Subject: Treatment robot for the back, on wheels

We make therapy equipment for physiotherapy and wellness clinics and sell it through dealers. They ask for a robot arm on a wheeled cabinet that moves a warm radio-frequency and red-light head over a client's back, so that one therapist can look after two rooms. We expect to sell 150 a year. It is a premium product: finish sells it, but dealers still compare prices.

The client lies on a couch of up to 750 mm, with the back up to 250 mm above that. The head, pointing straight down, must reach 700 mm out from the arm's shoulder, measured level, and press with 60 N. Clinics will also fit tools of their own, up to 5 kg, so the arm must end in an ISO 9409-1-50-4-M6 flange. What touches the skin should warm from 22 to 40 °C within five minutes and never pass 43 °C.

One person pushes the robot from room to room through 800 mm doors. It may weigh 115 kg at most, and its grips must take a pull of 300 N. It must not tip on a 10° slope when folded, or on 5° in any working position with the full load. It runs from 230 V and 300 W through a standard detachable lead (IEC C13).

Gel, spilt drinks and disinfectant wipes are daily life. Staff must be able to take the head off without tools. If the power fails, one person must be able to move the head off the client with one hand. IEC 60601-1 applies. Dealers do the repairs, so a faulty drive should be exchanged as a unit.

We assemble in-house and have a small machine shop. Our usual subcontractors cover moulding, sheet metal, extrusions, castings, printing, forming, circuit boards, welding and painting.

## Design

**Reaching down onto a back**

The highest back is at 750 + 250 = 1000 mm. With the head pointing down, its skin face lies 242 mm beyond the wrist, so the wrist works at 1242 mm. I put the shoulder at 980 mm. At 700 mm out, shoulder and wrist are then √(700² + 262²) = 747 mm apart. Links of 350 and 370 mm would add up to only 720. I take 420 and 435 mm, which reach 814 mm out at that height and leave the elbow bent by 58° at the required 700. The flange is 125 mm beyond the wrist, so the full reach is 980 mm.

Five axes would place and aim a round head. This one has two pairs of poles, and cameras that must see where it is going, so it also has to turn about its own axis: six. I could stack three offset barrels at the wrist, but I prefer to roll the forearm and let axes 4, 5 and 6 meet in one point. The head can then tilt without the wrist's centre moving.

The column leans 20° toward the couch. Shoulder and foot are 206 mm apart along it, so the lean sets the foot 206 × sin 20° = 70 mm further back into the cabinet. Upright, the 116 mm foot would stick out through the cabinet's rear wall.

**What the joints hold**

The worst case is the arm stretched level with 5 kg at the flange. The load alone gives 49 N × 0.98 m = 48 N m at the shoulder. With my estimate of the links' weight, the shoulder holds 106, the elbow 51 and the wrist 9 N m.

Three drive sizes serve two axes each, all with 100:1 strain-wave reducers at about 80% efficiency:

- Axes 1 and 2: 1.5 × 100 × 0.8 = 120 N m rated, 204 peak.
- Axes 3 and 4: 0.7 × 100 × 0.8 = 56 N m, 107 peak.
- Axes 5 and 6: 0.18 × 100 × 0.8 = 14 N m, 36 peak.

Axis 1 sees only 106 × sin 20° = 36 N m of weight. Axis 4 needs little torque, but its crossed roller bearing carries the forearm's bending, so it shares the elbow's size. The brakes hold 170, 80 and 25 N m at the outputs, before friction helps. Pressing with 60 N at 700 mm asks 42 N m of the shoulder, against the arm's weight.

The links could be tubes with machined ends, but the upper arm runs beside the barrels and the forearm steps sideways. At 150 sets a year I sand-cast them in A356 with 4.5 mm walls, 1.5° of draft and 2.5 mm of stock in the bores. The upper arm's waist, about 59 × 64 mm and hollow, has a section modulus of at least 10,900 mm³, even if taken as a plain ellipse. The shoulder's peak of 204 N m bends it with 19 MPa at most.

**Drives that come out whole**

Motors built straight into the castings would save parts, but a dealer couldn't exchange them. Each drive is therefore a cartridge: reducer, motor housing, end shield, brake, encoders and drive board in one stack. It enters from the output side and is held by eight screws under a pull-off band. Housings and shields are turned from 6061, because their concentric seats suit a lathe. Rotor shafts are 42CrMo4, ground where bearings and seals run.

A 4.5 mm harness with power and data passes through the first five hollow reducers, 3.5 mm at the wrist. The leads of head, sensor, cameras and second release button don't fit as well: the smallest tube has a 6 mm bore, and these are six more leads of 2 to 3.5 mm. They run in a 21 mm hose outside the arm. It slides in a flared eye at the elbow, so that the forearm's roll can draw on the loop.

**The head**

Four stainless electrodes of 34 mm stand on a 61 mm circle round a red-lit window. Opposite poles are wired alike. Each electrode weighs about 76 g, which is 38 J/K, or 42 with its nuts and heater. Warming it by 18 K takes 42 × 18 = 756 J, or 4.2 minutes at 3 W without losses. The heaters limit themselves at 50 °C. That is too hot for skin, so a separate circuit reads each thermistor and cuts out at 41 °C without software.

A threaded coupling would be simple, but it would twist the contacts round many times. I use a bayonet with a 45° turn. Its two pins are 190° apart, so the head enters one way only, and a sprung plunger locks it when home. The force sensor sits between cameras and head. It feels the head, not the hose; only two short leads bypass it.

**Staying upright, and fitting through the door**

The cabinet is 304 mm wide. Castors within that width would have their stems about 117 mm from the middle and, trailing inward, touch the floor at 87 mm. That gives 105 kg × 9.81 × 0.087 = 90 N m against the arm's 106, and the robot falls over. So the base spreads into four legs with stems at 221 mm. In the worst castor position this gives 105 × 9.81 × 0.191 = 197 N m. A 20 mm steel base plate and 10 kg of ballast keep the weight low.

Two 5 mm laser-cut steel sides, tabbed and welded to floor and arm plate, carry the arm. Its foot has four M8 screws on a 132 mm circle; 204 N m loads two of them with 204 / (2 × 0.0933) = 1.1 kN each or, with the arm over a corner, a single one with 204 / 0.132 = 1.5 kN. Welded frames vary in width, so rack, screen bracket and shells go in 2 mm clear a side, and hollow screws are run in until they touch.

The large shells are formed from ABS, with 3 mm walls and tapered sides. Moulds for injection would hardly pay at this volume. Covers, grips, camera housing and head are printed in PA12, which allows bosses and undercuts without tools. A raised rim under the pad round the column and a lip seal on the column keep what is spilt on top from running in round the arm.

**When the power fails**

Cutting power closes all brakes. While a shrouded button is held, a battery frees the brakes of axes 5 and 6 only. One such button is on the cabinet, a second in the camera housing's side, under the hand that swings the head aside. The arm stays up. Freeing every brake would drop it on the client.

**Assembly and service**

Base and ballast come first, then frame, screen and top shell. The shoulder goes in with its two cartridges, followed by rack, front and rear shells. The arm is built outward from there, with the harness joined at each board. Side panels and grips go on last and are the first to come off, for access to the electrics. Caps and flat covers open the way to the boards and output screws of axes 2, 3 and 5. For the drives of axes 1, 4 and 6, the arm is first parted at its foot, under the elbow's hose clamp or at the tool flange.

**Check against the brief**

- Reach 700 mm out: met, 814 mm at the highest couch.
- Press 60 N: met in joint torque, along the head's axis. It takes 42 of the shoulder's 120 N m, and at most 60 × 0.435 = 26 of the elbow's 56.
- 5 kg at the flange: to be tested, since the links' weights are estimates. Elbow and wrist have only 5 N m each to spare, so the load's centre may lie at most 100 mm beyond the flange. Whether the clinics' tools keep within that is still to be asked.
- Flange: met in pattern, diameters and depth, with one drawback. Cap screws would stand in its recess and leave only 3.2 mm of depth for a tool's spigot. So eight countersunk M3 screws hold it, and their heads and a short dowel end below the recess's floor. That leaves all 6.2 mm free without moving the tool out. At axis 5's peak of 36 N m, a screw is pulled with 4 × 36 / (8 × 0.024) = 750 N at most. But the flange lies inside the camera housing, so head, force sensor, cameras and housing come off before a clinic's own tool goes on. The clinics have yet to say whether they can do this, and the hose's loose end then needs a holder, which isn't in the model yet.
- Mains inlet: met. The C14 inlet takes a C13 lead and is rated 4 A, against 300 / 230 = 1.3 A.
- 40 °C in five minutes, 43 °C limit: to be tested, since 4.2 minutes ignores losses. Tripping at 43 °C would leave nothing for the thermistor's error or for heat still on its way to the skin. Heater, stem and nuts can be at 50 °C when the cut-out trips. At 41 °C they still bring 7.2 J/K × 9 K = 65 J, and spread over 42 J/K that is 1.5 K. So I set the cut-out to 41 °C, which leaves 0.5 K for the thermistor's error and stays 1 K clear of 40 °C. The five minutes must be kept with that setting. The thermistor sits in the heater's tip and reads hotter than the electrode's face during warming, so the heaters have to be throttled before the end, which takes time.
- Doors: met. The base is 520 mm wide, and 639 with the castors' pedals turned outward, against 800. Whether one person gets it over the sills is to be tried.
- 115 kg: met at 100 kg.
- Tipping: to be tested. I estimate 10° stretched out with full load and 22° folded.
- 300 N on a grip: to be tested. Each steel post sees 150 N × 81.5 mm, or 16 MPa; its weld, its M6 screw and the printed bow need a pull test.
- 300 W: to be tested, and a weak spot. The two supplies can deliver 350 + 108 W together, so it holds only if the controller limits motion and treatment power together. I set this shared limit to 140 W. Of 300 W at the inlet, 255 are left if the supplies lose 15%. The brakes draw 30, and electronics, heaters and light 85, of which 13 are my allowance for light and drive boards. With the RF generator at its full 80 W, the arm has 60 W, which may slow it during treatment. The draw at the inlet must be measured, also with the arm held still at full stretch.
- Head off without tools: provided for, to be tried with staff.
- Head off the client with one hand: provided for, to be tried. With the cabinet's button alone, one hand would move the head while the other held the button, which misses the need. The second button, in the camera housing, is shrouded too, but only 16 mm deep: the cabinet's, at 28 mm, would end less than 2 mm from the band on axis 6's drive. The push that turns the wrist against its reducers must be tried. With a clinic's own tool the camera housing is off, and only the cabinet's button is left. For such tools the need is missed until a button is added that stays on the wrist.
- Drive exchanged as a unit: met in the layout. The harness has to be drawn out of the old drive and threaded through the new one, which dealers should try.
- Spills, wipes and IEC 60601-1: to be tested.
- Price: not costed.
- Finish: to be judged on painted samples, with printed, formed and cast parts side by side.
- One therapist for two rooms: open. The only stop button is on the cabinet's side, where a client left alone can't count on reaching it. One for the client's hand must be added.

One more limit stays open: hose and camera housing stop some poses before the joints do, and the controller must keep clear of them. Which poses over the back this costs has to be worked out before release.

design.py (build123d, millimetres) builds the pieces and their assembly, and ends with product, the parts list, where each made piece names the folder of its shop programs. Part 1 of 5:

FILE: design.py
"""Back physiotherapy robot: a six-axis arm with a four-pole RF and red-light head, on a wheeled cabinet."""

import functools
import math
from bisect import bisect
from itertools import accumulate
from types import SimpleNamespace as Sizes

from build123d import *


# ---------------------------------------------------------------- screws
PITCH = {2: 0.4, 2.5: 0.45, 3: 0.5, 4: 0.7, 5: 0.8, 6: 1, 8: 1.25, 12: 1.75}
TAP_DRILL = {2: 1.6, 2.5: 2.05, 3: 2.5, 4: 3.3, 5: 4.2, 6: 5, 8: 6.8, 12: 10.2}
CLEAR = {2: 2.4, 2.5: 2.9, 3: 3.4, 4: 4.5, 5: 5.5, 6: 6.6, 8: 9, 12: 13.5}
HEAD = {2: 3.8, 2.5: 4.5, 3: 5.5, 4: 7, 5: 8.5, 6: 10, 8: 13}
DRILL_POINT = 140
LEAD_IN = 0.5
EDGE_BREAK = 0.3  # on the rims of the castings' milled faces and round the base plate

# ---------------------------------------------------------------- axes
SHOULDER_AT = (0, 236, 980)
BASE_TILT = 20  # axis 1 leans toward the bed
UPPER_ARM, FOREARM, TO_FLANGE = 420, 435, 125  # together the reach of 980
POSE = (-35.5, 11.5, -110, 19, -80.5, -48)  # axes 1 to 6, from the stretched arm
TRAVEL = (175, 135, 150, 175, 175, 175)  # to each side

# ---------------------------------------------------------------- joint cartridges: z = 0 on the housing's face, output toward +z
# On the boards: circles of the sockets underneath, width and mated height of the motor's plug, x, y and height of terminal and socket on top, and the socket's pegs.
DRIVE_BOARD = dict(board=67, board_hole=9, pillar_circle=60, plugs=49.6, motor_circle=59, motor_plug=(12, 20), terminal=(-26, 0, 5), socket=(6, -17, 4),
                   peg=3, pegs=[(4.2, 17)], harness=4.5, core=1.5, terminal_pitch=3.5)
WRIST_BOARD = dict(board=52, board_hole=8, pillar_circle=46, plugs=36, motor_circle=39, motor_plug=(9, 14), terminal=(-18.5, 0, 3.5), socket=(0, -13.4, 3.5),
                   peg=1.7, pegs=[(-3.4, 10.9), (-3.4, 15.9)], harness=3.5, core=1.2, terminal_pitch=2.5)
BIG = Sizes(
    name="25", outside=104, pilot=84, flange=100, flange_h=6, band=10.5, bolt=4, bolt_circle=92, bolt_length=14, dowel=3, dowel_length=10,
    output=70, out_bolt=6, out_circle=52, out_length=20, out_dowel=4, floor=10, gear=34, cup=31, wave_h=12, spigot=64, spigot_h=3, oring=66,
    tie=4, tie_circle=76, tie_length=60, stator=68, stator_h=31, rotor=40, seat=28.5, bearing=(25, 37, 7), seal=(24, 32, 4), web=1.5,
    shaft_bore=17.5, tube=16, tube_bore=13, tube_bearing=(15, 21, 4), tube_seal_grip=0.5, brake=68, brake_h=16, brake_bolt=3, brake_circle=60, brake_length=30, encoder=40, encoder_h=8, ear_h=8,
    lead=5, lead_circle=61, lead_slot=3, pillar=15, **DRIVE_BOARD)
MID = Sizes(
    name="20", outside=88, pilot=70, flange=84, flange_h=5, band=8.5, bolt=3, bolt_circle=77, bolt_length=12, dowel=3, dowel_length=10,
    output=58, out_bolt=5, out_circle=42, out_length=16, out_dowel=4, floor=8, gear=28, cup=25.5, wave_h=10, spigot=52, spigot_h=3, oring=54,
    tie=3, tie_circle=62.5, tie_length=50, stator=56, stator_h=20, rotor=33, seat=23.5, bearing=(20, 32, 7), seal=(19, 27, 4), web=1.5,
    shaft_bore=14, tube=13, tube_bore=10, tube_bearing=(12, 18, 4), tube_seal_grip=0.4, brake=48, brake_h=12, brake_bolt=3, brake_circle=41, brake_length=25, encoder=36, encoder_h=8, ear_h=8,
    lead=4, lead_circle=49.6, lead_slot=3, pillar=25, **DRIVE_BOARD)
SMALL = Sizes(
    name="14", outside=70, pilot=54, flange=66, flange_h=4.5, band=7.5, bolt=2.5, bolt_circle=60, bolt_length=10, dowel=2.5, dowel_length=8,
    output=42, out_bolt=3, out_circle=24, out_length=12, out_dowel=2, floor=6, gear=21, cup=20.5, wave_h=7, spigot=36, spigot_h=2, oring=39,
    tie=2.5, tie_circle=47.5, tie_length=40, stator=42, stator_h=14, rotor=24, seat=17.5, bearing=(15, 24, 5), seal=(14, 20, 3), web=1,
    shaft_bore=10, tube=9, tube_bore=6, tube_bearing=(8, 12, 2.5), tube_seal_grip=0.3, brake=36, brake_h=8, brake_bolt=2, brake_circle=30, brake_length=16, encoder=27, encoder_h=6, ear_h=4,
    lead=3, lead_circle=36, lead_slot=2.5, pillar=16, **WRIST_BOARD)
JOINT_GAP, PILOT_DEPTH, PILOT_PLAY, BOND = 1, 2.5, 0.04, 0.06  # PILOT_PLAY and BOND come off the shaft's diameter
BEARING_GRIP, THIN_GRIP, SEAT_GRIP, DOWEL_GRIP = 0.01, 0.008, 0.016, 0.02  # k5 journals of rotor and tube, N6 seats, undersize reamers
SHIELD_SPIGOT, SHAFT_FLAT, BOARD, PILLAR_BOLT, CORD, BUSH = 2, 0.8, 1.6, 2.5, 1.5, 1
TIE_ANGLES, PILLAR_ANGLES, LEAD_ANGLES = (60, 180, 300), (0, 120, 240), (90, 30, 330)  # leads: motor, brake, encoder
BRAKE_PILOT, READER_PILOT, ROLLERS = 2, 1, 12  # shield, brake and reader centre each other; ROLLERS: length of the output bearing
TUBE_STEP, TUBE_GRIP, RING_GRIP, RING_H = 0.5, 0.04, 0.02, 2.5  # the tube steps down to its press fit in the reducer's output
BEARING_FLOAT = 0.3  # round the tube's bearing: more than the 0.16 of the four pilots between reducer and reader; the bond fills it
ANCHOR_WALL, ANCHOR_FLANGE, ANCHOR_FLAT, ANCHOR_H, TIE, GRIP_H = 1.2, 1, 1, 4.5, (2.5, 1), 8  # the harness's strain reliefs; TIE: width and thickness
for _j in (BIG, MID, SMALL):
    _j.link = _j.band + JOINT_GAP  # where the next link begins
    _j.face = _j.link + PILOT_DEPTH  # the reducer's output face
    _j.nose = _j.spigot_h - _j.gear  # front of the motor housing's spigot
    _j.tip = _j.nose + 1 + _j.wave_h  # front of the rotor shaft
    _j.diaphragm = _j.nose + 1 + _j.cup  # bottom of the flexspline's cup
    _j.front_bearing = _j.nose - _j.seal[2] - _j.web
    _j.room = _j.front_bearing - _j.bearing[2]
    _j.iron = _j.room - 1.5  # front of the stator
    _j.rear_bearing = _j.iron - _j.stator_h - 1
    _j.rear = _j.rear_bearing - SHIELD_SPIGOT  # rear of the motor housing
    _j.shield = _j.rear_bearing - _j.bearing[2] - _j.web - 1.5  # the brake's seat in the end shield
    _j.back = _j.shield - BRAKE_PILOT  # rear of the end shield
    _j.reader = _j.shield - _j.brake_h
    _j.tube_shoulder = _j.reader - _j.encoder_h + _j.tube_bearing[2]  # front of the tube's bearing
    _j.tail = _j.tube_shoulder + 0.6  # rear of the rotor shaft
    _j.tube_end = _j.reader - _j.encoder_h - 0.5 - RING_H
    _j.motor_ring, _j.output_ring = _j.seal[0] - 2, _j.tube_bearing[0] - RING_GRIP  # bores of the encoders' rings
    _j.on_brake = _j.brake > _j.pillar_circle  # the pillars stand on the brake, not beside it
    _j.deck = (_j.reader if _j.on_brake else _j.back) - _j.pillar  # underside of the drive board
JOINTS = (BIG, BIG, MID, MID, SMALL, SMALL)

# ---------------------------------------------------------------- castings: the barrel lies along x, the column along z
CAST_WALL, DRAFT, CORED = 4.5, 1.5, 2.5  # CORED: stock in bores that are cut afterwards
BARREL_SWELL, CAP_SLANT, CAP_LEAST, CAP_WALL = 3, 26, 8, 2.5
SHOULDER = Sizes(joint=BIG, front=60, back=85, column=174, blend=8, ring=14, screws=(0, 90, 180, 270), screw_r=47, cap_edge=14, dish=60)
ELBOW = Sizes(joint=MID, front=52, back=72, column=106, blend=8, ring=13, screws=(0, 90, 180, 270), screw_r=39.5, cap_edge=12, dish=50)
WRIST = Sizes(joint=SMALL, front=39, back=58, column=105, blend=4, ring=11, screws=(0, 180), screw_r=31.5, cap_edge=8, dish=42)
CAP_BOSS, CAP_BOSS_LONG, CAP_SPOT = 8, 13, 6.5
RIB_STOCK, BOARD_ROOM = 1.5, 1.5  # cast on the ribs of the caps' screws and milled off, and left round a drive board
ROLL_BORE, ROLL_SEAT, ROLL_SCREWS_AT, ROLL_SCREWS = 76, 76, 84, 6  # the forearm's spigot in the elbow's column
SLEEVE_FROM = ELBOW.column + MID.link
SLEEVE = 67
SLEEVE_SCREWS, SLEEVE_CIRCLE, SLEEVE_GRIP, SLEEVE_PILOT = (45, 90, 135, 225, 270, 315), 79, 28, 73

# Hubs: x of the face toward the drive and of the cover's seat; diameters of hub, opening and cover; circle of the cover's screws.
SHOULDER_HUB = Sizes(joint=BIG, z=0, inner=SHOULDER.front + BIG.link, outer=149, d=106, edge=9, opening=66, cover=87, screws=77, hole=24)
ELBOW_HUB = Sizes(joint=MID, z=UPPER_ARM, inner=ELBOW.front + MID.link, outer=138, d=89, edge=7, opening=55, cover=73, screws=64, hole=22)
WRIST_HUB = Sizes(joint=SMALL, z=FOREARM, inner=WRIST.front + SMALL.link, outer=86, d=72, edge=6, opening=42, cover=59, screws=51, hole=14)
HUB_RIM, COVER_H, COVER_THREAD, COVER_LAND = 8, 4, 7.5, 2.5
# Links as rows: z, x from, x to, half width, fullness toward x from, fullness toward x to.
UPPER_ARM_ROWS = [(0, 75, 141, 50, 6, 3), (45, 75, 139, 44, 6, 3), (100, 74, 135, 38, 6, 2.8), (170, 72, 131, 34.5, 6, 2.6), (240, 70, 128, 32.5, 6, 2.6),
                  (310, 68, 127, 32, 6, 2.6), (370, 66, 129, 35.5, 6, 2.8), (420, 65, 131, 41.5, 6, 3)]
FOREARM_ROWS = [(175, -44, 44, 44, 2, 2), (200, -44, 44, 44, 2, 2), (222, -43, 44, 43.5, 2, 2), (245, -36, 47, 37, 2.2, 2.2), (275, -16, 56, 29.5, 3, 2.4),
                (315, 12, 68, 26.5, 4, 2.6), (360, 26, 77, 26, 4, 2.8), (400, 30, 80, 29, 4, 3), (435, 31, 81, 32.5, 4, 3)]
# The scoop that steps the forearm aside and flattens its inner face: x, z, radius.
STEP_SLANT, STEP_AT = 22, 237
SCOOP = [(-70, STEP_AT - 70 * math.tan(math.radians(STEP_SLANT)), 0), (16, STEP_AT + 16 * math.tan(math.radians(STEP_SLANT)), 16), (41, 310, 150), (49, 385, 150), (49, 480, 0), (-70, 480, 0)]
STEP_COVER, STEP_COVER_H, STEP_SEAT, STEP_HOLE, STEP_HOLE_AT, STEP_SCREWS = (40, 68), 4, 1.3, 22, -22, ((-20, 24), (-20, -24))

# ---------------------------------------------------------------- cabinet: outlines are (y, z, radius)
WALL, SEAM, SHELL_HOLE, HANDLE_HOLE = 3, 0.8, 5, 10
HALF_WIDTH, CENTRE_HALF, RIM = 152, 140, 8
SCREEN_AT, SCREEN_TILT, SCREEN = (-274, 894), 28, (217, 136)  # the lower edge of the screen's active area
CROWN = 10  # the middle shells stand proud of the side panels, with a bevel
NOSE_FRONT, NOSE_BACK, NOSE_DEPTH, NOSE_CORNER, NOSE_EDGE = -39, 17, 106, 50, 12  # along and below the screen's plane
KINK_ALONG, CREST, DECK_SLOPE, REAR, BOTTOM = 146, (40, 971), 25.5, 274, 150
REAR_SEAM, REAR_FROM = 742, 202
TRAY_HALF, TRAY_FROM, TRAY_DEPTH, TRAY_SHEET, TRAY_TO = 103, -124, 10, 2, 172
FRONT_EDGE, FRONT_BULGE, FRONT_FLAT, FRONT_FOOT, THROAT = -76, 54, 86, 208, 764
CHIN_BULGE, HUMP_FROM = 12, 40
PANEL_SCREWS = [(-213, 851), (-44, 939), (196, 850), (232, 268), (-50, 240)]
DIMPLE, DIMPLE_DEPTH = 15, 3
HANDLE_ENDS, POCKET, POCKET_DEPTH = ((-118, 892), (28, 899)), 44, 8
STOP_AT, STOP_DISH, STOP_DISH_DEPTH, PANEL_HOLE = (134, 822), 54, 8, 22.3  # 22 mm control-station hole
VENT_PITCH, VENT_SIDE, VENT_CORNER, VENT_TURN, VENT_FIELD = 46, 27, 2, 15, (-48, 240, 190, 560)  # the corners keep the cutter's radius
BASE_Y, BASE_BODY, LEG_WIDTH = 55, (176, 228), 84
BASE_FROM, BASE_TOP = 119, 157
ANGLE, ANGLE_HOLE, ANGLE_HOLES, ANGLE_SCREWS = (160, 34, 33), 9, [(x, 22) for x in (-60, 0, 60)], [(x, 22) for x in (-30, 30)]  # under both ends of the base: length, width, height
CASTOR_AT, CASTOR_WHEEL, CASTOR_TRAIL, CASTOR_TOP = (221, 283), 100, 30, 124
PAD_TOP, PAD_HALF, PAD_FRONT, PAD_BACK, PAD_CORNER, PAD_HOLE = -71, 70, -108, 68, 24, 109  # about the shoulder, along the leaning axis

# ---------------------------------------------------------------- frame and electrics
BASE_PLATE, BALLAST, FLOOR_PLATE, SIDE_PLATE, ARM_PLATE, SHEET = 20, 10, 10, 5, 15, 3
FRAME_HALF = FRONT_FLAT  # inner face of the frame's sides
FLOOR_BOLTS = [(x, y) for x in (-55, 55) for y in (-50, 150)]
FOOT, FOOT_H, FOOT_CORNER, FOOT_CIRCLE, FOOT_SINK, FOOT_DOWEL, FOOT_DOWEL_DEPTH, FOOT_DOWELS = 116, 20.5, 12, 132, 11, 6, 10, ((0, 50), (0, -50))
BLOCK, SHORT_BLOCK, LONG_BLOCK, POST, POST_HOLE, POST_THREAD = 20, 26, 80, 20, 10, 14
FLOOR_TAB, FLOOR_TABS, ARM_TAB, ARM_TABS, TAB_PLAY = 40, (-30, 130), 24, (-52, 42), 0.2  # widths and places of the tabs that locate the frame's plates for welding
# Rack, screen bracket and the shells' blocks go in clear of the frame's sides. Hollow screws in the sides are then run in until they touch, and the fixing screws pass through them.
FRAME_GAP, ADJUSTER, ADJUSTER_PITCH, ADJUSTER_H, ADJUSTER_KEY = 2, 10, 1, 9, 6
CHANNEL, CHANNEL_HALF = 4, FRAME_HALF - FRAME_GAP  # rack and screen bracket: a full thread in the sheet
RACK_Y, RACK_FROM, RACK_TO, RACK_FLANGE, RACK_HOLE_AT, RACK_SCREWS = 70, 180, 700, 26, 17, (230, 440, 650)
# Units: the rack's face that they are on (0: the frame's floor), their middle along it, their width, height and depth.
UNITS = {"Computer": (-1, 635, 130, 110, 50), "Arm controller": (-1, 500, 130, 115, 45), "RF generator": (-1, 362, 130, 115, 60),
         "Drive supply": (1, 300, 115, 215, 30), "Logic supply": (1, 500, 129, 97, 30), "Release battery": (0, -5, 110, 70, 30)}
RAIL_AT, RAIL_LENGTH, RAIL_SCREWS = 625, 150, (-66, 66)
THERAPY_BOARD, THERAPY_AT, THERAPY_PILLAR = (120, 90), 254, 10
EARTH_AT, FRAME_EARTH_AT = (-68, 562), (130, 700)
INLET_AT, INLET_HOLE, INLET_SCREWS = (0, 305), (28.5, 48), 40  # IEC 60320 C14 with switch, fuses and filter
FANS, FAN_SCREWS, FAN_SLOT, FAN_SLOTS = ((0, 440), (0, 560)), 71.5, 6, ((-28, 36), (-14, 62), (0, 68), (14, 62), (28, 36))  # 80 mm fans; slots: height, length
GLAND_AT, GLAND_THREAD, GLAND_HOLE = (50, 706), 20, 20.5  # M20 x 1.5 conduit fitting
DISPLAY, DISPLAY_FACE, VESA = (236, 152, 14), -5.2, 75  # DISPLAY_FACE: the flange round its raised front
GLASS_AT, GLASS, GLASS_JOINT = -0.3, 1.1, 1.5  # the glass lies flush in the window
NOSE_SCREWS, BRACKET_SCREWS = ((23, -41), (23, -77)), ((72, -47), (106, -47))  # along and above the screen's plane

# ---------------------------------------------------------------- tool end: z along axis 6 from the wrist, cameras toward -y
BOX, BOX_FROM, BOX_TO, BOX_CORNER, BOX_EDGES, SHELL = (128, 108), 57, 165, 26, (15, 21), 2.5
BROW_WIDTH, BROW_OUT, BROW_AT, BROW_SLANT, BROW_BLEND = 84, 21, 90, 24, 4
BOX_SCREWS = [(x, z) for x in (-51, 51) for z in (86, 139)]
ISO_SPIGOT, ISO_RECESS, ISO_DEPTH, ISO_CIRCLE, ISO_DOWEL = 63, 31.5, 6.2, 50, 6  # tool flange ISO 9409-1-50-4-M6
SENSOR, SENSOR_H, SENSOR_CIRCLE = 70, 22, 58
NECK, HEAD_FROM, HEAD_D, HEAD_SEAM, HEAD_FACE = 72, 183, 97, 214, 231
POLE, POLE_CIRCLE, POLE_H, WINDOW_D = 34, 61, 11, 24
PLUG, PLUG_FROM, PLUG_FLANGE, PLUG_FLANGE_H, HEAD_CIRCLE = 48, 164, 68, 6, 59
CONTACT, CONTACT_FLANGE, CONTACT_FLANGE_H, CONTACT_GAP, CONTACT_BODY = 34, 42, 2, 0.5, 10
CONTACT_FROM, CONTACT_PILOT, CONTACT_PLAY, CONTACT_TAILS = 160.5, 1, 0.6, 2.5  # the potted tails end 8 from the force sensor
# Circles and angles of the contacts. Both poles lie on one side, 8 from the metal bore and 8 from the nine others
POLE_PINS, POLE_PIN_ANGLES, SIGNAL_PINS, SIGNAL_PIN_ANGLES, PIN_ANGLE = 16, (-40, 40), (14, 21, 28), (125, 180, 235), 25
BAYONET_AT, BAYONET_PIN, BAYONET_ROOT, BAYONET_ANGLES, BAYONET_TURN = 176, 4, 42, (45, 235), 45  # uneven, so that the head goes in one way only
STOP_PIN, STOP_PIN_ANGLES, STOP_PIN_FROM = 3, (35, 100), 17.7  # one at each end of the bayonet's turn
LATCH_AT, LATCH_ANGLE, LATCH_THREAD, LATCH_PIN, LATCH_DEPTH = 170.5, 112.5, 6, 3, 2
LIGHT_BOARD, LIGHT_AT, LIGHT_SCREWS, HEATER_SOCKETS = 36, 222, 29, 24
POLE_SEAL, SEAM_SEAL, PLUG_SEAL, HEAD_CORD, SEAM_SEAL_AT, PLUG_SEAL_AT = 24, 87, 45, 2, 210.5, 180.3  # O-rings against gel and disinfectant
HOSE, CLAMP_WALL, CLAMP_GAP = 21, 3.5, 2
# The second release button, in the camera housing's side: y and z, thread, depth, and bore, width and height of the collar that shrouds it.
HEAD_RELEASE_AT, HEAD_RELEASE_THREAD, HEAD_RELEASE_DEPTH, HEAD_RELEASE_COLLAR = (15, 108), 16, 16, (21, 25, 6)


# ================================================================ sketches and features that many pieces use
def sin(a):
    return math.sin(math.radians(a))


def cos(a):
    return math.cos(math.radians(a))


def tan(a):
    return math.tan(math.radians(a))


def on_circle(circle, *angles):
    return [(circle / 2 * cos(a), circle / 2 * sin(a)) for a in angles]


def spaced(circle, count, first=0):
    return on_circle(circle, *(first + 360 * k / count for k in range(count)))


def moved_in(corners, by):
    """Corners (u, v, radius) of an outline whose sides are each moved inward by one distance, or by one of a list."""
    n, out = len(corners), []
    by = by if isinstance(by, (list, tuple)) else [by] * n
    way = math.copysign(1, sum(a[0] * b[1] - a[1] * b[0] for a, b in zip(corners, [*corners[1:], corners[0]])))
    for k, (u, v, r) in enumerate(corners):
        a, b = (Vector(q[0] - p[0], q[1] - p[1]).normalized() for p, q in ((corners[k - 1], corners[k]), (corners[k], corners[(k + 1) % n])))
        turn = a.X * b.Y - a.Y * b.X
        shift = (b * by[k - 1] - a * by[k]) * (way / turn)
        out.append((u + shift.X, v + shift.Y, r and max(r - math.copysign(1, turn * way) * (by[k - 1] + by[k]) / 2, 0.5)))
    return out


def outline(corners, inset=0, plane=Plane.XY):
    """A sketch from corners (u, v) or (u, v, radius)."""
    corners = [(*c, 0)[:3] for c in corners]
    corners = moved_in(corners, inset) if inset else corners
    with BuildSketch(plane) as sketch:
        Polygon(*[c[:2] for c in corners], align=None)
        for u, v, r in corners:
            if r:
                fillet(sketch.vertices().sort_by_distance((u, v, 0))[0], r)
    return sketch.sketch


def oblong(width, height, radius=0, at=(0, 0)):
    return [(at[0] + a * width / 2, at[1] + b * height / 2, radius) for a, b in ((-1, -1), (1, -1), (1, 1), (-1, 1))]


def slab(corners, start, end, plane=Plane.XY, mode=Mode.ADD, inset=0):
    """Extrudes an outline between two heights above a plane."""
    return extrude(outline(corners, inset, plane.offset(start)), end - start, dir=plane.z_dir, mode=mode)


def turned(profile, plane=Plane.XY, mode=Mode.ADD):
    """Revolves corners (r, z) or (r, z, radius) about a plane's normal."""
    side = Plane(plane.origin, x_dir=plane.x_dir, z_dir=-plane.y_dir)
    return revolve(outline(profile, plane=side), Axis(plane.origin, plane.z_dir), mode=mode)


def rounds(points, d, start, end, plane=Plane.XY, mode=Mode.ADD):
    """Cylinders between two heights above a plane."""
    with Locations(plane.offset((start + end) / 2)), Locations(*points):
        Cylinder(d / 2, abs(end - start), mode=mode)


def holes(points, d, start, end, plane=Plane.XY):
    rounds(points, d, start, end, plane, Mode.SUBTRACT)


def block(x, y, z, plane=Plane.XY, mode=Mode.ADD):
    """A box between two values of each coordinate."""
    with Locations(plane), Locations((sum(x) / 2, sum(y) / 2, sum(z) / 2)):
        Box(abs(x[1] - x[0]), abs(y[1] - y[0]), abs(z[1] - z[0]), mode=mode)


def drilled(points, steps, plane, point=DRILL_POINT):
    """Blind holes into a face, in steps of (diameter, depth), that end in the drill's point."""
    profile, top = [(0, 0)], 0
    for d, depth in steps:
        profile, top = [*profile, (d / 2, -top), (d / 2, -depth)], depth
    with BuildPart() as hole:
        turned([*profile, (0, -top - d / 2 / tan(point / 2))])
    with Locations(plane), Locations(*points):
        add(hole.part, mode=Mode.SUBTRACT)


def tapped(points, size, depth, plane):
    """Blind threads into a face, drilled two pitches deeper."""
    drilled(points, [(size, depth), (TAP_DRILL[size], depth + 2 * PITCH[size])], plane)


def reamed(points, d, depth, plane):
    drilled(points, [(d, depth), (d - 0.2, depth + 1)], plane)


def facing(origin, normal, across):
    return Plane(origin, x_dir=across, z_dir=normal)


def up(z):
    return Plane.XY.offset(z)


def down(z):
    return facing((0, 0, z), (0, 0, -1), (1, 0, 0))


CENTRE = [(0, 0)]
FAR = 1500
SIDE = Plane.YZ  # outlines in (y, z), extruded along x


def oval(z, x0, x1, half, n0, n1):
    """A link's section at z. n: 2 is an ellipse, 6 nearly square. Both halves lean in from the parting y = 0 by the draft."""
    mid, reach, edges = (x0 + x1) / 2, (x1 - x0) / 2, []
    lean = tan(DRAFT) * min(max(n0, n1) - 2, 1)
    for side in (1, -1):
        fine = []
        for k in range(401):
            c, s, n = cos(0.45 * k), abs(sin(0.45 * k)) * (0 < k < 400), n1 if k < 200 else n0
            rise = half * s ** (2 / n)
            fine.append(Vector(mid + (reach - lean * rise) * math.copysign(abs(c) ** (2 / n), c), side * rise, z))
        run = [0, *accumulate((b - a).length for a, b in zip(fine, fine[1:]))]
        spots = [(bisect(run, s := run[-1] * k / 12) - 1, s) for k in range(1, 12)]
        points = [fine[0], *(fine[i] + (fine[i + 1] - fine[i]) * ((s - run[i]) / (run[i + 1] - run[i])) for i, s in spots), fine[-1]]
        ways = [Vector(-lean, way * side, 0).normalized() * (run[-1] / 12) for way in (1, -1)]
        edges.append(Edge.make_spline(points, ways, parameters=list(range(13)), scale=False))
    return Face(Wire(edges))


def row_at(rows, z):
    """The row at z, on curves that pass through the given rows and never overshoot them."""
    rates = [[(v - u) / (b[0] - a[0]) for u, v in zip(a, b)] for a, b in zip(rows, rows[1:])]
    slopes = [rates[0], *([2 * p * q / (p + q) if p * q > 0 else 0 for p, q in zip(a, b)] for a, b in zip(rates, rates[1:])), rates[-1]]
    k = min(max(bisect([r[0] for r in rows], z) - 1, 0), len(rows) - 2)
    h = rows[k + 1][0] - rows[k][0]
    t = (z - rows[k][0]) / h
    return [(1 + 2 * t) * (1 - t) ** 2 * a + t * (1 - t) ** 2 * h * p + t * t * (3 - 2 * t) * b + t * t * (t - 1) * h * q for a, b, p, q in zip(rows[k], rows[k + 1], slopes[k], slopes[k + 1])]


def ovals(rows, wall=0, start=None, end=None, count=18):
    """Sections for a loft at even steps; with a wall, those of the room inside."""
    start, end, out = rows[0][0] if start is None else start, rows[-1][0] if end is None else end, []
    for k in range(count):
        z, x0, x1, half, n0, n1 = row = row_at(rows, start + (end - start) * k / (count - 1))
        w = [wall * math.hypot(1, b - a) for a, b in zip(row, row_at(rows, z + 1))]
        out.append(oval(z, x0 + w[1], x1 - w[2], half - w[3], n0, n1))
    return out


def creases(part, first, second):
    """The edges along which two of a part's bodies meet."""
    on = lambda body, p: body.shells()[0].distance_to(p) < 0.01
    return [e for e in part.edges() if on(first, e @ 0.37) and on(second, e @ 0.37)]


# ================================================================ the arm's castings and covers
ALONG_X = facing((0, 0, 0), (1, 0, 0), (0, 0, 1))  # looks at a barrel or hub from +x; its first axis is z


def bolt_points(j):
    return spaced(j.bolt_circle, 8, 22.5)


def out_points(j):
    return spaced(j.out_circle, 8, 22.5)


def cartridge_seat(j, plane, depth):
    """Pilot bore, threads and dowel hole in the face that a cartridge is bolted to."""
    r = j.pilot / 2
    turned([(0, 0), (r + LEAD_IN, 0), (r, -LEAD_IN), (r, -depth), (0, -depth)], plane, Mode.SUBTRACT)
    tapped(bolt_points(j), j.bolt, j.bolt_length - j.flange_h + 2 * PITCH[j.bolt], plane)
    reamed(on_circle(j.bolt_circle, 0), j.dowel - DOWEL_GRIP, 2 * j.dowel, plane)


def output_seat(j, plane, floor):
    """Pilot recess, bolt holes and dowel hole in the face that meets a reducer's output."""
    r = j.output / 2
    turned([(0, 0), (r + LEAD_IN, 0), (r, -LEAD_IN), (r, -PILOT_DEPTH), (0, -PILOT_DEPTH)], plane, Mode.SUBTRACT)
    holes(out_points(j), CLEAR[j.out_bolt], 0, -PILOT_DEPTH - floor, plane)
    holes(on_circle(j.out_circle, 0), j.out_dowel + 0.05, 0, -PILOT_DEPTH - floor, plane)


def barrel_r(t):
    return (t.joint.outside + BARREL_SWELL) / 2


def cap_plane(t):
    """The slanted face between housing and cap, looking at the cap."""
    return facing((CAP_LEAST - t.back + barrel_r(t) * tan(CAP_SLANT), 0, 0), (-cos(CAP_SLANT), 0, -sin(CAP_SLANT)), (0, 1, 0))


def cap_screws(t):
    """For each of a cap's screws: its place on ALONG_X, the x of its spot face in the housing, and its length."""
    return [(p, round(cap_plane(t).origin.X - (p[0] - CAP_SPOT / 2) * tan(CAP_SLANT) + 0.5, 1), 10 if a == 0 else 25) for a, p in zip(t.screws, on_circle(2 * t.screw_r, *t.screws))]


def rib_bore(t):
    """The ribs of the cap's screws are milled to this diameter, true to the pilot bore, so that the cartridge passes wherever the core lay."""
    return 2 * t.screw_r - CAP_BOSS


def rib_end(t):
    return max(x for _, x, _ in cap_screws(t)) + CAP_BOSS_LONG + RIB_STOCK


@functools.cache
def tee(name, wall=0):
    """Barrel and column of a housing, blended and longer than they end up; with a wall, the room inside."""
    t = HOUSINGS[name]
    with BuildPart() as part:
        barrel = Solid.make_cylinder(barrel_r(t) - wall, t.front + t.back + 40, ALONG_X.offset(-t.back - 20).rotated((180, 0, 0)))
        column = Solid.make_cylinder(t.joint.outside / 2 - wall, t.column + 20)
        add([barrel, column])
        fillet(creases(part, barrel, column), t.blend + wall)
    return part.part


@functools.cache
def tee_room(name):
    """What the core leaves hollow: thick rings stay at the faces, bosses under the cap's screws."""
    t = HOUSINGS[name]
    j, r = t.joint, barrel_r(t)
    mouth, ring = (ROLL_BORE - 10, t.column - ROLL_SEAT + 3) if t is ELBOW else (j.pilot - 2 * CORED, t.ring)
    with BuildPart() as room:
        add(tee(name, CAST_WALL))
        for plane, d, deep in ((ALONG_X.offset(t.front), j.pilot - 2 * CORED, t.ring), (up(t.column), mouth, ring)):
            turned([(d / 2, 30), (d / 2, -deep, 2), (r, -deep - (r - d / 2) * 0.6), (r, 30)], plane, Mode.SUBTRACT)
        if t is WRIST:  # the column's board reaches down beside the barrel's ring
            rounds(CENTRE, j.board + 2 * CORED, 0, t.column / 2)
        for a, (_, x, _) in zip(t.screws, cap_screws(t)):
            crest = rib_bore(t) / 2 - RIB_STOCK
            rib = [(crest, -CAP_BOSS / 2 - 0.5, 3), (r, -CAP_BOSS), (r, CAP_BOSS), (crest, CAP_BOSS / 2 + 0.5, 3)]
            slab(rib, -t.back - 30, x + CAP_BOSS_LONG, ALONG_X.rotated((a, 0, 0)), Mode.SUBTRACT)
    return room.part


HOUSINGS = {"shoulder": SHOULDER, "elbow": ELBOW, "wrist": WRIST}


def radial_planes(z=ROLL_SCREWS_AT):
    return [facing((0, 0, z), (cos(a), sin(a), 0), (0, 0, 1)) for a in range(0, 360, 360 // ROLL_SCREWS)]


def housing(name):
    t = HOUSINGS[name]
    with BuildPart() as part:
        add(tee(name))
        add(tee_room(name), mode=Mode.SUBTRACT)
        for face in (ALONG_X.offset(t.front), up(t.column), cap_plane(t)):
            split(bisect_by=face, keep=Keep.BOTTOM)
        cartridge_seat(t.joint, ALONG_X.offset(t.front), t.ring + 3)
        if t is ELBOW:
            r = ROLL_BORE / 2
            turned([(0, t.column), (r + LEAD_IN, t.column), (r, t.column - LEAD_IN), (r, ROLL_SEAT), (0, ROLL_SEAT)], mode=Mode.SUBTRACT)
            for plane in radial_planes():  # countersunk, under the hose clamp
                top = MID.outside / 2
                turned([(0, top + 1), (5.7, top + 1), (2.25, top - 2.45), (2.25, r - 1), (0, r - 1)], plane, Mode.SUBTRACT)
        else:
            cartridge_seat(t.joint, up(t.column), t.ring + 3)
        holes(CENTRE, rib_bore(t), -t.back, rib_end(t), ALONG_X)
        for p, x, _ in cap_screws(t):
            holes([p], CAP_SPOT, -t.back, x, ALONG_X)
            tapped([(p[0], -p[1])], 3, 8, facing((x, 0, 0), (-1, 0, 0), (0, 0, 1)))
    return part.part


def make_shoulder_housing():
    return housing("shoulder")


def make_elbow_housing():
    return housing("elbow")


def make_wrist_housing():
    return housing("wrist")


CAP_THREAD = 6  # how far a cap's screw enters the housing


def cap(t):
    r, end = barrel_r(t), -t.back
    with BuildPart() as part:
        turned([(0, end + 1.2), (t.dish / 2 - 1.2, end + 1.2), (t.dish / 2, end), (r, end, t.cap_edge), (r, 0), (r - CAP_WALL, 0),
                (r - CAP_WALL, end + CAP_WALL + 1, t.cap_edge - CAP_WALL), (0, end + CAP_WALL + 1)], ALONG_X)
        with BuildPart(mode=Mode.PRIVATE) as bosses:
            rounds([p for p, _, _ in cap_screws(t)], 9.6, end, 0, ALONG_X)
            turned([(0, end + 2), (r - 1, end + 2, t.cap_edge - 2), (r - 1, 0), (0, 0)], ALONG_X, Mode.INTERSECT)
        add(bosses.part)
        holes(CENTRE, t.joint.board + 2 * BOARD_ROOM, t.front + t.joint.deck - BOARD - BOARD_ROOM, 0, ALONG_X)
        split(bisect_by=cap_plane(t).offset(0.3), keep=Keep.TOP)
        for p, x, length in cap_screws(t):
            seat = x - length + CAP_THREAD
            rounds([p], CAP_SPOT - 0.6, seat, x, ALONG_X)  # pegs that locate the cap in the spot faces
            holes([p], 6.6, end - 1, seat, ALONG_X)
            holes([p], CLEAR[3], end, x, ALONG_X)
    return part.part


def make_shoulder_cap():
    return cap(SHOULDER)


def make_elbow_cap():
    return cap(ELBOW)


def make_wrist_cap():
    return cap(WRIST)


def hub_axis(h):
    return facing((0, 0, h.z), (1, 0, 0), (0, 0, 1))


def hub_body(h, stock=0):
    """A hub is a barrel, widest in the middle, with a rounded rim about its cover."""
    r, top = h.d / 2, h.cover / 2 + COVER_LAND
    with BuildPart() as hub:
        turned([(0, h.inner - stock), (h.joint.outside / 2, h.inner - stock), (h.joint.outside / 2, h.inner + 0.5), (r, h.inner + 12, 60), (r, h.outer - 1.6 * h.edge, 1.6 * h.edge),
                (top, h.outer - 1), (top, h.outer + stock), (0, h.outer + stock)], hub_axis(h))
    return hub.part


def hub_room(h, past):
    """The cored room in a hub, open through the floor and under the cover."""
    r, floor = h.d / 2 - CAST_WALL, h.inner + PILOT_DEPTH + h.joint.floor + 1.5
    with BuildPart() as room:
        turned([(0, h.inner - past), (h.hole / 2, h.inner - past), (h.hole / 2, floor, 2), (r, floor, 4), (r, h.outer - HUB_RIM - 2, 6), (h.opening / 2 - CORED, h.outer - HUB_RIM - 2, 2),
                (h.opening / 2 - CORED, h.outer + past), (0, h.outer + past)], hub_axis(h))
    return room.part


def hub_back(h):
    return facing((h.inner, 0, h.z), (-1, 0, 0), (0, 0, 1))


def cover_points(h):
    return on_circle(h.screws, 90, 270)


def machine_hub(h):
    seat, r = h.inner + PILOT_DEPTH + h.joint.floor, h.opening / 2
    turned([(0, seat), (r, seat), (r, h.outer - LEAD_IN), (r + LEAD_IN, h.outer), (0, h.outer)], hub_axis(h), Mode.SUBTRACT)
    output_seat(h.joint, hub_back(h), h.joint.floor)
    tapped(cover_points(h), 3, COVER_THREAD, hub_axis(h).offset(h.outer))


@functools.cache
def upper_arm_body(stock=0):
    with BuildPart() as body:
        loft(ovals(UPPER_ARM_ROWS))
        add([hub_body(h, stock) for h in (SHOULDER_HUB, ELBOW_HUB)])
    return body.part


@functools.cache
def upper_arm_room(past=1):
    with BuildPart() as room:
        loft(ovals(UPPER_ARM_ROWS, CAST_WALL))
        for h in (SHOULDER_HUB, ELBOW_HUB):  # the floors stay whole
            holes(CENTRE, h.d + 6, h.inner, h.inner + PILOT_DEPTH + h.joint.floor + 3, hub_axis(h))
        add([hub_room(h, past) for h in (SHOULDER_HUB, ELBOW_HUB)])
    return room.part


def make_upper_arm():
    with BuildPart() as part:
        add(upper_arm_body())
        add(upper_arm_room(), mode=Mode.SUBTRACT)
        machine_hub(SHOULDER_HUB)
        machine_hub(ELBOW_HUB)
    return part.part


def scoop(grown=0):
    """The forearm's step and flat inner face, with draft to both sides of the parting."""
    with BuildPart() as part:
        loft([outline(SCOOP, -grown - abs(y) * tan(DRAFT), Plane.XZ.offset(y)).face() for y in (-60, 0, 60)], ruled=True)
    return part.part


STEP = facing((0, 0, STEP_AT), (-sin(STEP_SLANT), 0, cos(STEP_SLANT)), (cos(STEP_SLANT), 0, sin(STEP_SLANT)))
FOREARM_FROM = SLEEVE_FROM + SLEEVE


@functools.cache
def forearm_body(stock=0):
    with BuildPart() as body:
        loft(ovals(FOREARM_ROWS))
        add(scoop(), mode=Mode.SUBTRACT)
        split(bisect_by=up(FOREARM_FROM - stock), keep=Keep.TOP)
        add(hub_body(WRIST_HUB, stock))
    return body.part


@functools.cache
def forearm_room(past=1):
    h, mouth = WRIST_HUB, MID.pilot / 2
    with BuildPart() as room:
        loft(ovals(FOREARM_ROWS, CAST_WALL, start=FOREARM_FROM + 17))
        add(scoop(CAST_WALL + 1), mode=Mode.SUBTRACT)
        holes(CENTRE, h.d + 6, h.inner, h.inner + PILOT_DEPTH + h.joint.floor + 3, hub_axis(h))
        add(hub_room(h, past))
        rounds(CENTRE, 2 * mouth, FOREARM_FROM - past, FOREARM_FROM + 20)
        rounds([(STEP_HOLE_AT, 0)], STEP_HOLE, -12, min(past, 14) + 1, STEP)
    return room.part


def sleeve_points():
    return on_circle(SLEEVE_CIRCLE, *SLEEVE_SCREWS)


def make_forearm():
    with BuildPart() as part:
        add(forearm_body())
        add(forearm_room(), mode=Mode.SUBTRACT)
        machine_hub(WRIST_HUB)
        holes(CENTRE, SLEEVE_PILOT, FOREARM_FROM, FOREARM_FROM + 3)
        tapped(sleeve_points(), 3, 9, down(FOREARM_FROM))
        holes(STEP_SCREWS, 2.5, -8, 1, STEP)
    return part.part


def make_step_cover():
    with BuildPart() as part:
        with BuildSketch(STEP.offset(-1)), Locations((STEP_HOLE_AT, 0)):
            Ellipse(STEP_COVER[0] / 2, STEP_COVER[1] / 2)
        extrude(amount=STEP_COVER_H + 1)
        fillet(part.faces().sort_by(Axis(STEP.origin, STEP.z_dir))[-1].edges(), STEP_COVER_H - 0.3)
        add(scoop(), mode=Mode.INTERSECT)
        holes(STEP_SCREWS, CLEAR[2.5], -3, STEP_COVER_H, STEP)
        holes(STEP_SCREWS, 5.4, STEP_SEAT, STEP_COVER_H, STEP)
    return part.part


COVER_SEAT = 1.6  # left under the heads of a flat cover's screws


def flat_cover(h):
    r, spigot = h.cover / 2, h.opening / 2 - 0.3
    with BuildPart() as part:
        turned([(0, COVER_H), (r, COVER_H, 2.5), (r, 0), (spigot, 0), (spigot, -2.5), (spigot - LEAD_IN, -3), (spigot - 2, -3), (spigot - 2, 1.5), (0, 1.5)])
        holes(cover_points(h), CLEAR[3], 0, COVER_H)
        for (_, y) in cover_points(h):
            slab(oblong(7, 14, 3.4, (0, y + math.copysign(3.5, y))), COVER_SEAT, COVER_H, mode=Mode.SUBTRACT)
    return part.part


def make_shoulder_cover():
    return flat_cover(SHOULDER_HUB)


def make_elbow_cover():
    return flat_cover(ELBOW_HUB)


def make_wrist_cover():
    return flat_cover(WRIST_HUB)


SLEEVE_END, SLEEVE_SINK = -SLEEVE - PILOT_DEPTH, 6


def sleeve_profile():
    """The outside, from the pilot to the cartridge's face."""
    r, pilot = MID.outside / 2, (SLEEVE_PILOT - PILOT_PLAY) / 2
    return [(pilot - 0.3, SLEEVE_END), (pilot, SLEEVE_END + 0.3), (pilot, -SLEEVE), (r - 0.4, -SLEEVE), (r, 0.4 - SLEEVE), (r, -0.3), (r - 0.3, 0)]


def make_forearm_sleeve():
    """The forearm's root, which holds the cartridge of axis 4."""
    with BuildPart() as part:
        turned([*sleeve_profile(), (MID.pilot / 2, 0), (MID.pilot / 2, SLEEVE_END)])
        cartridge_seat(MID, Plane.XY, 1)
        holes(sleeve_points(), CLEAR[3], -SLEEVE, 0)
        holes(sleeve_points(), SLEEVE_SINK, SLEEVE_GRIP - SLEEVE, 0)
    return part.part


def band(j):
    """Covers the screws of a reducer's flange, from which it pulls off."""
    r, bore = j.outside / 2, j.flange / 2
    with BuildPart() as part:
        turned([(bore + 0.3, 0), (r - 0.3, 0), (r, 0.3), (r, j.band - 0.3), (r - 0.3, j.band), (bore, j.band), (bore, 0.3)])
    return part.part


def make_band_25():
    return band(BIG)


def make_band_20():
    return band(MID)


def make_band_14():
    return band(SMALL)


FOOT_BOLTS = spaced(FOOT_CIRCLE, 4, 45)


def make_arm_foot():
    """z = 0 is its upper face."""
    with BuildPart() as part:
        slab(oblong(FOOT, FOOT, FOOT_CORNER), -FOOT_H, 0)
        output_seat(BIG, Plane.XY, BIG.floor)
        holes(CENTRE, SHOULDER_HUB.hole, -FOOT_H, 0)
        holes(out_points(BIG), FOOT_SINK, -FOOT_H, -PILOT_DEPTH - BIG.floor)
        holes(on_circle(BIG.out_circle, 0), BIG.out_dowel + 0.05, -FOOT_H, 0)
        holes(FOOT_BOLTS, 8, -FOOT_H, 0)
        reamed(FOOT_DOWELS, FOOT_DOWEL + 0.05, FOOT_DOWEL_DEPTH, down(-FOOT_H))
    return part.part


def spigot_profile():
    """The outside from above, then the inside from below."""
    r, low, floor, bore, hole = (ROLL_BORE - PILOT_PLAY) / 2, ROLL_SEAT - ELBOW.column, -PILOT_DEPTH - MID.floor, ELBOW_HUB.opening / 2, ELBOW_HUB.hole / 2
    return [(r - 0.3, 0), (r, -0.3), (r, low + 0.8), (r - 0.8, low)], [(bore, low), (bore, floor), (hole, floor), (hole, 0)]


def make_roll_spigot():
    """Ties the output of axis 4 into the elbow's column; z = 0 is its upper face."""
    with BuildPart() as part:
        turned(sum(spigot_profile(), []))
        output_seat(MID, Plane.XY, MID.floor)
        for plane in radial_planes(ROLL_SCREWS_AT - ELBOW.column):
            holes(CENTRE, 4, ELBOW_HUB.opening / 2 - 1, ROLL_BORE / 2, plane)
    return part.part


# Hose clamps, about their link: z of the middle, width, x of the slit, half width of the link, the side that the hose is on, the eye's bore and its flare.
# The hose slides in the elbow's eye: a full roll of the forearm draws 70 out of the 510 that loop round the elbow.
ARM_CLAMP = Sizes(z=228, width=22, slit=99.5, half=33, side=-1, eye=HOSE + 0.2, flare=0)
ELBOW_CLAMP = Sizes(z=ROLL_SCREWS_AT, width=20, slit=0, half=MID.outside / 2, side=-1, eye=HOSE + 3, flare=2, turn=-45)
FORE_CLAMP = Sizes(z=326, width=15, slit=49.2, half=26.5, side=1, eye=HOSE + 0.2, flare=0)
CLAMP_PLAY, CLAMP_LUG = 0.15, 8


def hose_at(c):
    return c.slit, c.side * (c.half + 7.4 + c.eye / 2)


def clamp_screws(c):
    """On ALONG_X: one between link and hose, one in the lug opposite."""
    return [(c.z, -c.side * (c.half + 3.8)), (c.z, c.side * (c.half + 4.3))]


def clamp_ring(c, grown, over=0):
    """The link at a clamp, grown on all sides."""
    z0, z1 = c.z - c.width / 2 - over, c.z + c.width / 2 + over
    with BuildPart() as ring:
        if c is ELBOW_CLAMP:
            rounds(CENTRE, MID.outside + 2 * grown, z0, z1)
        else:
            loft(ovals(UPPER_ARM_ROWS if c is ARM_CLAMP else FOREARM_ROWS, -grown, z0, z1, 4))
        if c is FORE_CLAMP:
            add(scoop(-grown), mode=Mode.SUBTRACT)
    return ring.part


def clamp_half(c, upper):
    """The upper half takes the screws' heads, the lower their threads."""
    z0, z1, (x, y) = c.z - c.width / 2, c.z + c.width / 2, hose_at(c)
    with BuildPart() as part:
        add(clamp_ring(c, CLAMP_WALL))
        rounds([(x, y)], c.eye + 2 * CLAMP_WALL, z0, z1)
        block((x - CLAMP_LUG, x + CLAMP_LUG), (c.side * (c.half - 6), y), (z0, z1))
        slab(oblong(11, 14, 4, (c.z, c.side * (c.half + 1.5))), x - CLAMP_LUG, x + CLAMP_LUG, ALONG_X)
        add(clamp_ring(c, CLAMP_PLAY, 1), mode=Mode.SUBTRACT)
        holes([(x, y)], c.eye, z0, z1)
        if c.flare:
            turned([(0, z0), (c.eye / 2 + c.flare, z0), (c.eye / 2, c.z, c.width), (c.eye / 2 + c.flare, z1), (0, z1)], Plane((x, y, 0)), Mode.SUBTRACT)
        split(bisect_by=SIDE.offset(x + CLAMP_GAP / 2 * (1 if upper else -1)), keep=Keep.TOP if upper else Keep.BOTTOM)
        holes(clamp_screws(c), 3.2 if upper else 2.3, x - 12, x + 12, ALONG_X)
        holes(clamp_screws(c), 6.2, x + 5, x + 30, ALONG_X)
    return part.part


def make_arm_clamp_top():
    return clamp_half(ARM_CLAMP, True)


def make_arm_clamp_base():
    return clamp_half(ARM_CLAMP, False)


def make_elbow_clamp_top():
    return clamp_half(ELBOW_CLAMP, True)


def make_elbow_clamp_base():
    return clamp_half(ELBOW_CLAMP, False)


def make_forearm_clamp_top():
    return clamp_half(FORE_CLAMP, True)


def make_forearm_clamp_base():
    return clamp_half(FORE_CLAMP, False)


# ================================================================ the joint cartridges: made pieces
def pillar_points(j):
    return on_circle(j.pillar_circle, *PILLAR_ANGLES)


def lead_points(j):
    return on_circle(j.lead_circle, *LEAD_ANGLES)


def motor_housing_profile(j):
    """Outside from front to rear, then the inside from rear to front."""
    r, spigot, seal, web, bearing, bore = j.pilot / 2 - 0.5, (j.spigot - PILOT_PLAY) / 2, j.seal[1] / 2, j.seal[1] / 2 - 0.75, (j.bearing[1] - SEAT_GRIP) / 2, j.stator / 2
    outside = [(spigot - LEAD_IN, j.nose), (spigot, j.nose - LEAD_IN), (spigot, -j.gear), (r - 0.3, -j.gear), (r, -j.gear - 0.3), (r, j.rear + 0.3), (r - 0.3, j.rear)]
    rear = [(bore + LEAD_IN, j.rear), (bore, j.rear + LEAD_IN), (bore, j.iron), (bore - 1.5, j.iron), (bore - 1.5, j.room), (bearing + LEAD_IN, j.room), (bearing, j.room + LEAD_IN),
            (bearing, j.front_bearing), (web, j.front_bearing), (web, j.nose - j.seal[2])]
    front = [(seal, j.nose - j.seal[2]), (seal, j.nose - LEAD_IN), (seal + LEAD_IN, j.nose)]
    return outside, rear, front


def motor_housing(j):
    with BuildPart() as part:
        turned(sum(motor_housing_profile(j), []))
        holes(on_circle(j.tie_circle, *TIE_ANGLES), CLEAR[j.tie], j.rear, 0)
    return part.part


def end_shield_profile(j):
    """The bearing slides in its H7 seat until the wave spring has preloaded it, and is bonded so."""
    r, spigot, bearing, lip = j.pilot / 2 - 0.5, (j.stator - PILOT_PLAY) / 2, j.bearing[1] / 2 + 0.012, j.bearing[1] / 2 - 2.5
    outside = [(spigot - LEAD_IN, j.rear_bearing), (spigot, j.rear_bearing - LEAD_IN), (spigot, j.rear), (r - 0.3, j.rear), (r, j.rear - 0.3), (r, j.back)]
    recess = [(j.brake / 2 + LEAD_IN, j.back), (j.brake / 2, j.back + LEAD_IN), (j.brake / 2, j.shield)]
    inside = [(lip, j.shield), (lip, j.shield + 1.5), (bearing, j.shield + 1.5), (bearing, j.rear_bearing - LEAD_IN), (bearing + LEAD_IN, j.rear_bearing)]
    return outside, recess, inside


def end_shield(j):
    with BuildPart() as part:
        turned(sum(end_shield_profile(j), []))
        holes(on_circle(j.tie_circle, *TIE_ANGLES), CLEAR[j.tie], j.back, 0)
        holes(on_circle(j.brake_circle, *TIE_ANGLES), j.brake_bolt, j.shield, 0)
        if not j.on_brake:
            holes(pillar_points(j), PILLAR_BOLT, j.back, 0)
        holes(lead_points(j)[:1], j.lead + BUSH, j.back, 0)
        block((-j.lead_slot / 2, j.lead_slot / 2), (j.lead_circle / 2, j.pilot), (j.back, 0), mode=Mode.SUBTRACT)  # the motor's wires are laid in sideways, with their plug on
    return part.part

def rotor_shaft_profile(j, stock=0):
    """From each end to the collar that the magnet ring lies against; with stock on the diameters that are ground."""
    end, journal, seat, collar = (j.seal[0] - BOND) / 2 + stock, (j.bearing[0] + BEARING_GRIP) / 2 + stock, (j.seat - BOND) / 2, j.seat / 2 + 1.5
    behind, ring_seat = j.rear_bearing - j.bearing[2] - 0.5, (j.motor_ring + BEARING_GRIP) / 2 + stock
    front = [(end - LEAD_IN, j.tip), (end, j.tip - LEAD_IN), (end, j.front_bearing + 0.5), (journal, j.front_bearing - 0.3), (journal, j.room),
             (seat, j.room), (seat, j.room - 0.8), (collar, j.room - 0.8), (collar, j.room - 2.5)]
    rear = [(ring_seat - 0.3, j.tail), (ring_seat, j.tail + 0.3), (ring_seat, j.reader - 0.3), (end - 0.3, j.reader - 0.3), (end, j.reader),
            (end, behind), (journal, behind + 0.8), (journal, j.rear_bearing),
            (seat - 0.3, j.rear_bearing), (seat + stock, j.rear_bearing + 0.3 + stock), (seat + stock, j.room - 2.5), (collar, j.room - 2.5)]
    return front, rear


def flat_at(j):
    return j.seal[0] / 2 - SHAFT_FLAT


def rotor_shaft(j):
    front, rear = rotor_shaft_profile(j)
    with BuildPart() as part:
        turned([(j.shaft_bore / 2, j.tip), *front, *rear[-2::-1], (j.shaft_bore / 2, j.tail)])
        for z in ((j.nose + 0.5, j.tip), (j.tail, j.shield - 0.5)):  # flats for the wave generator and the brake
            block((flat_at(j), 20), (-20, 20), z, mode=Mode.SUBTRACT)
    return part.part


def tube_front(j):
    return j.face - 0.5


def tube_profile(j):
    """From each end to its shoulder: the seat in the reducer's output, and that of bearing and encoder ring."""
    r, seat, journal = j.tube / 2, (j.tube - TUBE_STEP + TUBE_GRIP) / 2, (j.tube_bearing[0] + THIN_GRIP) / 2
    front = [(seat - 0.3, tube_front(j)), (seat, tube_front(j) - 0.3), (seat, j.diaphragm), (r, j.diaphragm)]
    rear = [(journal - 0.3, j.tube_end), (journal, j.tube_end + 0.3), (journal, j.tube_shoulder), (r, j.tube_shoulder)]
    return front, rear


def cable_tube(j):
    bore, end, (front, rear) = j.tube_bore / 2, tube_front(j), tube_profile(j)
    with BuildPart() as part:
        turned([(bore + 0.3, end), *front, *rear[::-1], (bore + 0.3, j.tube_end), (bore, j.tube_end + 0.3), (bore, end - 0.3)])
    return part.part


def anchor_hole(j, play=0):
    """A drive board's middle hole; its flat keeps the lead's anchor from turning."""
    with BuildSketch() as sketch:
        Circle(j.board_hole / 2 - play)
        split(bisect_by=SIDE.offset(j.board_hole / 2 - ANCHOR_FLAT - play), keep=Keep.BOTTOM)
    return sketch.sketch


def drive_board(j):
    with BuildPart() as part:
        rounds(CENTRE, j.board, 0, BOARD)
        extrude(anchor_hole(j), BOARD, mode=Mode.SUBTRACT)
        holes(pillar_points(j), 2.7, 0, BOARD)
        holes(j.pegs, j.peg, 0, BOARD)
    return part.part


TIE_FROM = BOARD + ANCHOR_FLANGE


def lead_anchor(j):
    """Lines a drive board's hole. A cable tie draws the harness into its trough, so that neither twist nor pull reaches the terminal."""
    bore, flange, tie_to, top = j.harness / 2, j.board_hole / 2 + ANCHOR_FLANGE, TIE_FROM + TIE[0] + 0.1, BOARD + ANCHOR_H
    neck = bore + ANCHOR_WALL
    with BuildPart() as part:
        extrude(anchor_hole(j, 0.1), BOARD)
        chamfer(part.faces().sort_by(Axis.Z)[0].edges(), 0.3)
        turned([(0, BOARD), (flange, BOARD), (flange, TIE_FROM), (neck, TIE_FROM), (neck, tie_to), (neck + 0.5, tie_to), (neck + 0.5, top), (0, top)])
        turned([(0, 0), (bore + 0.2, 0), (bore + 0.2, BOARD), (bore, TIE_FROM), (bore, top), (0, top)], mode=Mode.SUBTRACT)
        block((-flange, 0), (-flange, flange), (TIE_FROM, top), mode=Mode.SUBTRACT)  # open toward the terminal
    return part.part


def make_drive_anchor():
    return lead_anchor(BIG)


def make_wrist_anchor():
    return lead_anchor(SMALL)


def make_motor_housing_25():
    return motor_housing(BIG)


def make_motor_housing_20():
    return motor_housing(MID)


def make_motor_housing_14():
    return motor_housing(SMALL)


def make_end_shield_25():
    return end_shield(BIG)


def make_end_shield_20():
    return end_shield(MID)


def make_end_shield_14():
    return end_shield(SMALL)


def make_rotor_shaft_25():
    return rotor_shaft(BIG)


def make_rotor_shaft_20():
    return rotor_shaft(MID)


def make_rotor_shaft_14():
    return rotor_shaft(SMALL)


def make_cable_tube_25():
    return cable_tube(BIG)


def make_cable_tube_20():
    return cable_tube(MID)


def make_cable_tube_14():
    return cable_tube(SMALL)


def make_drive_board():
    return drive_board(BIG)


def make_wrist_board():
    return drive_board(SMALL)


# ================================================================ the joint cartridges: bought units
def ring(bore, outside, start, end):
    with BuildPart() as part:
        turned([(bore / 2, start), (outside / 2, start), (outside / 2, end), (bore / 2, end)])
    return part.part


def flat_bore(j, start, end):
    """The rotor shaft's flatted end, as a hole."""
    with BuildSketch(up(start)) as sketch:
        Circle(j.seal[0] / 2)
        split(bisect_by=Plane.YZ.offset(flat_at(j) + BOND / 2), keep=Keep.BOTTOM)
    extrude(sketch.sketch, end - start, mode=Mode.SUBTRACT)
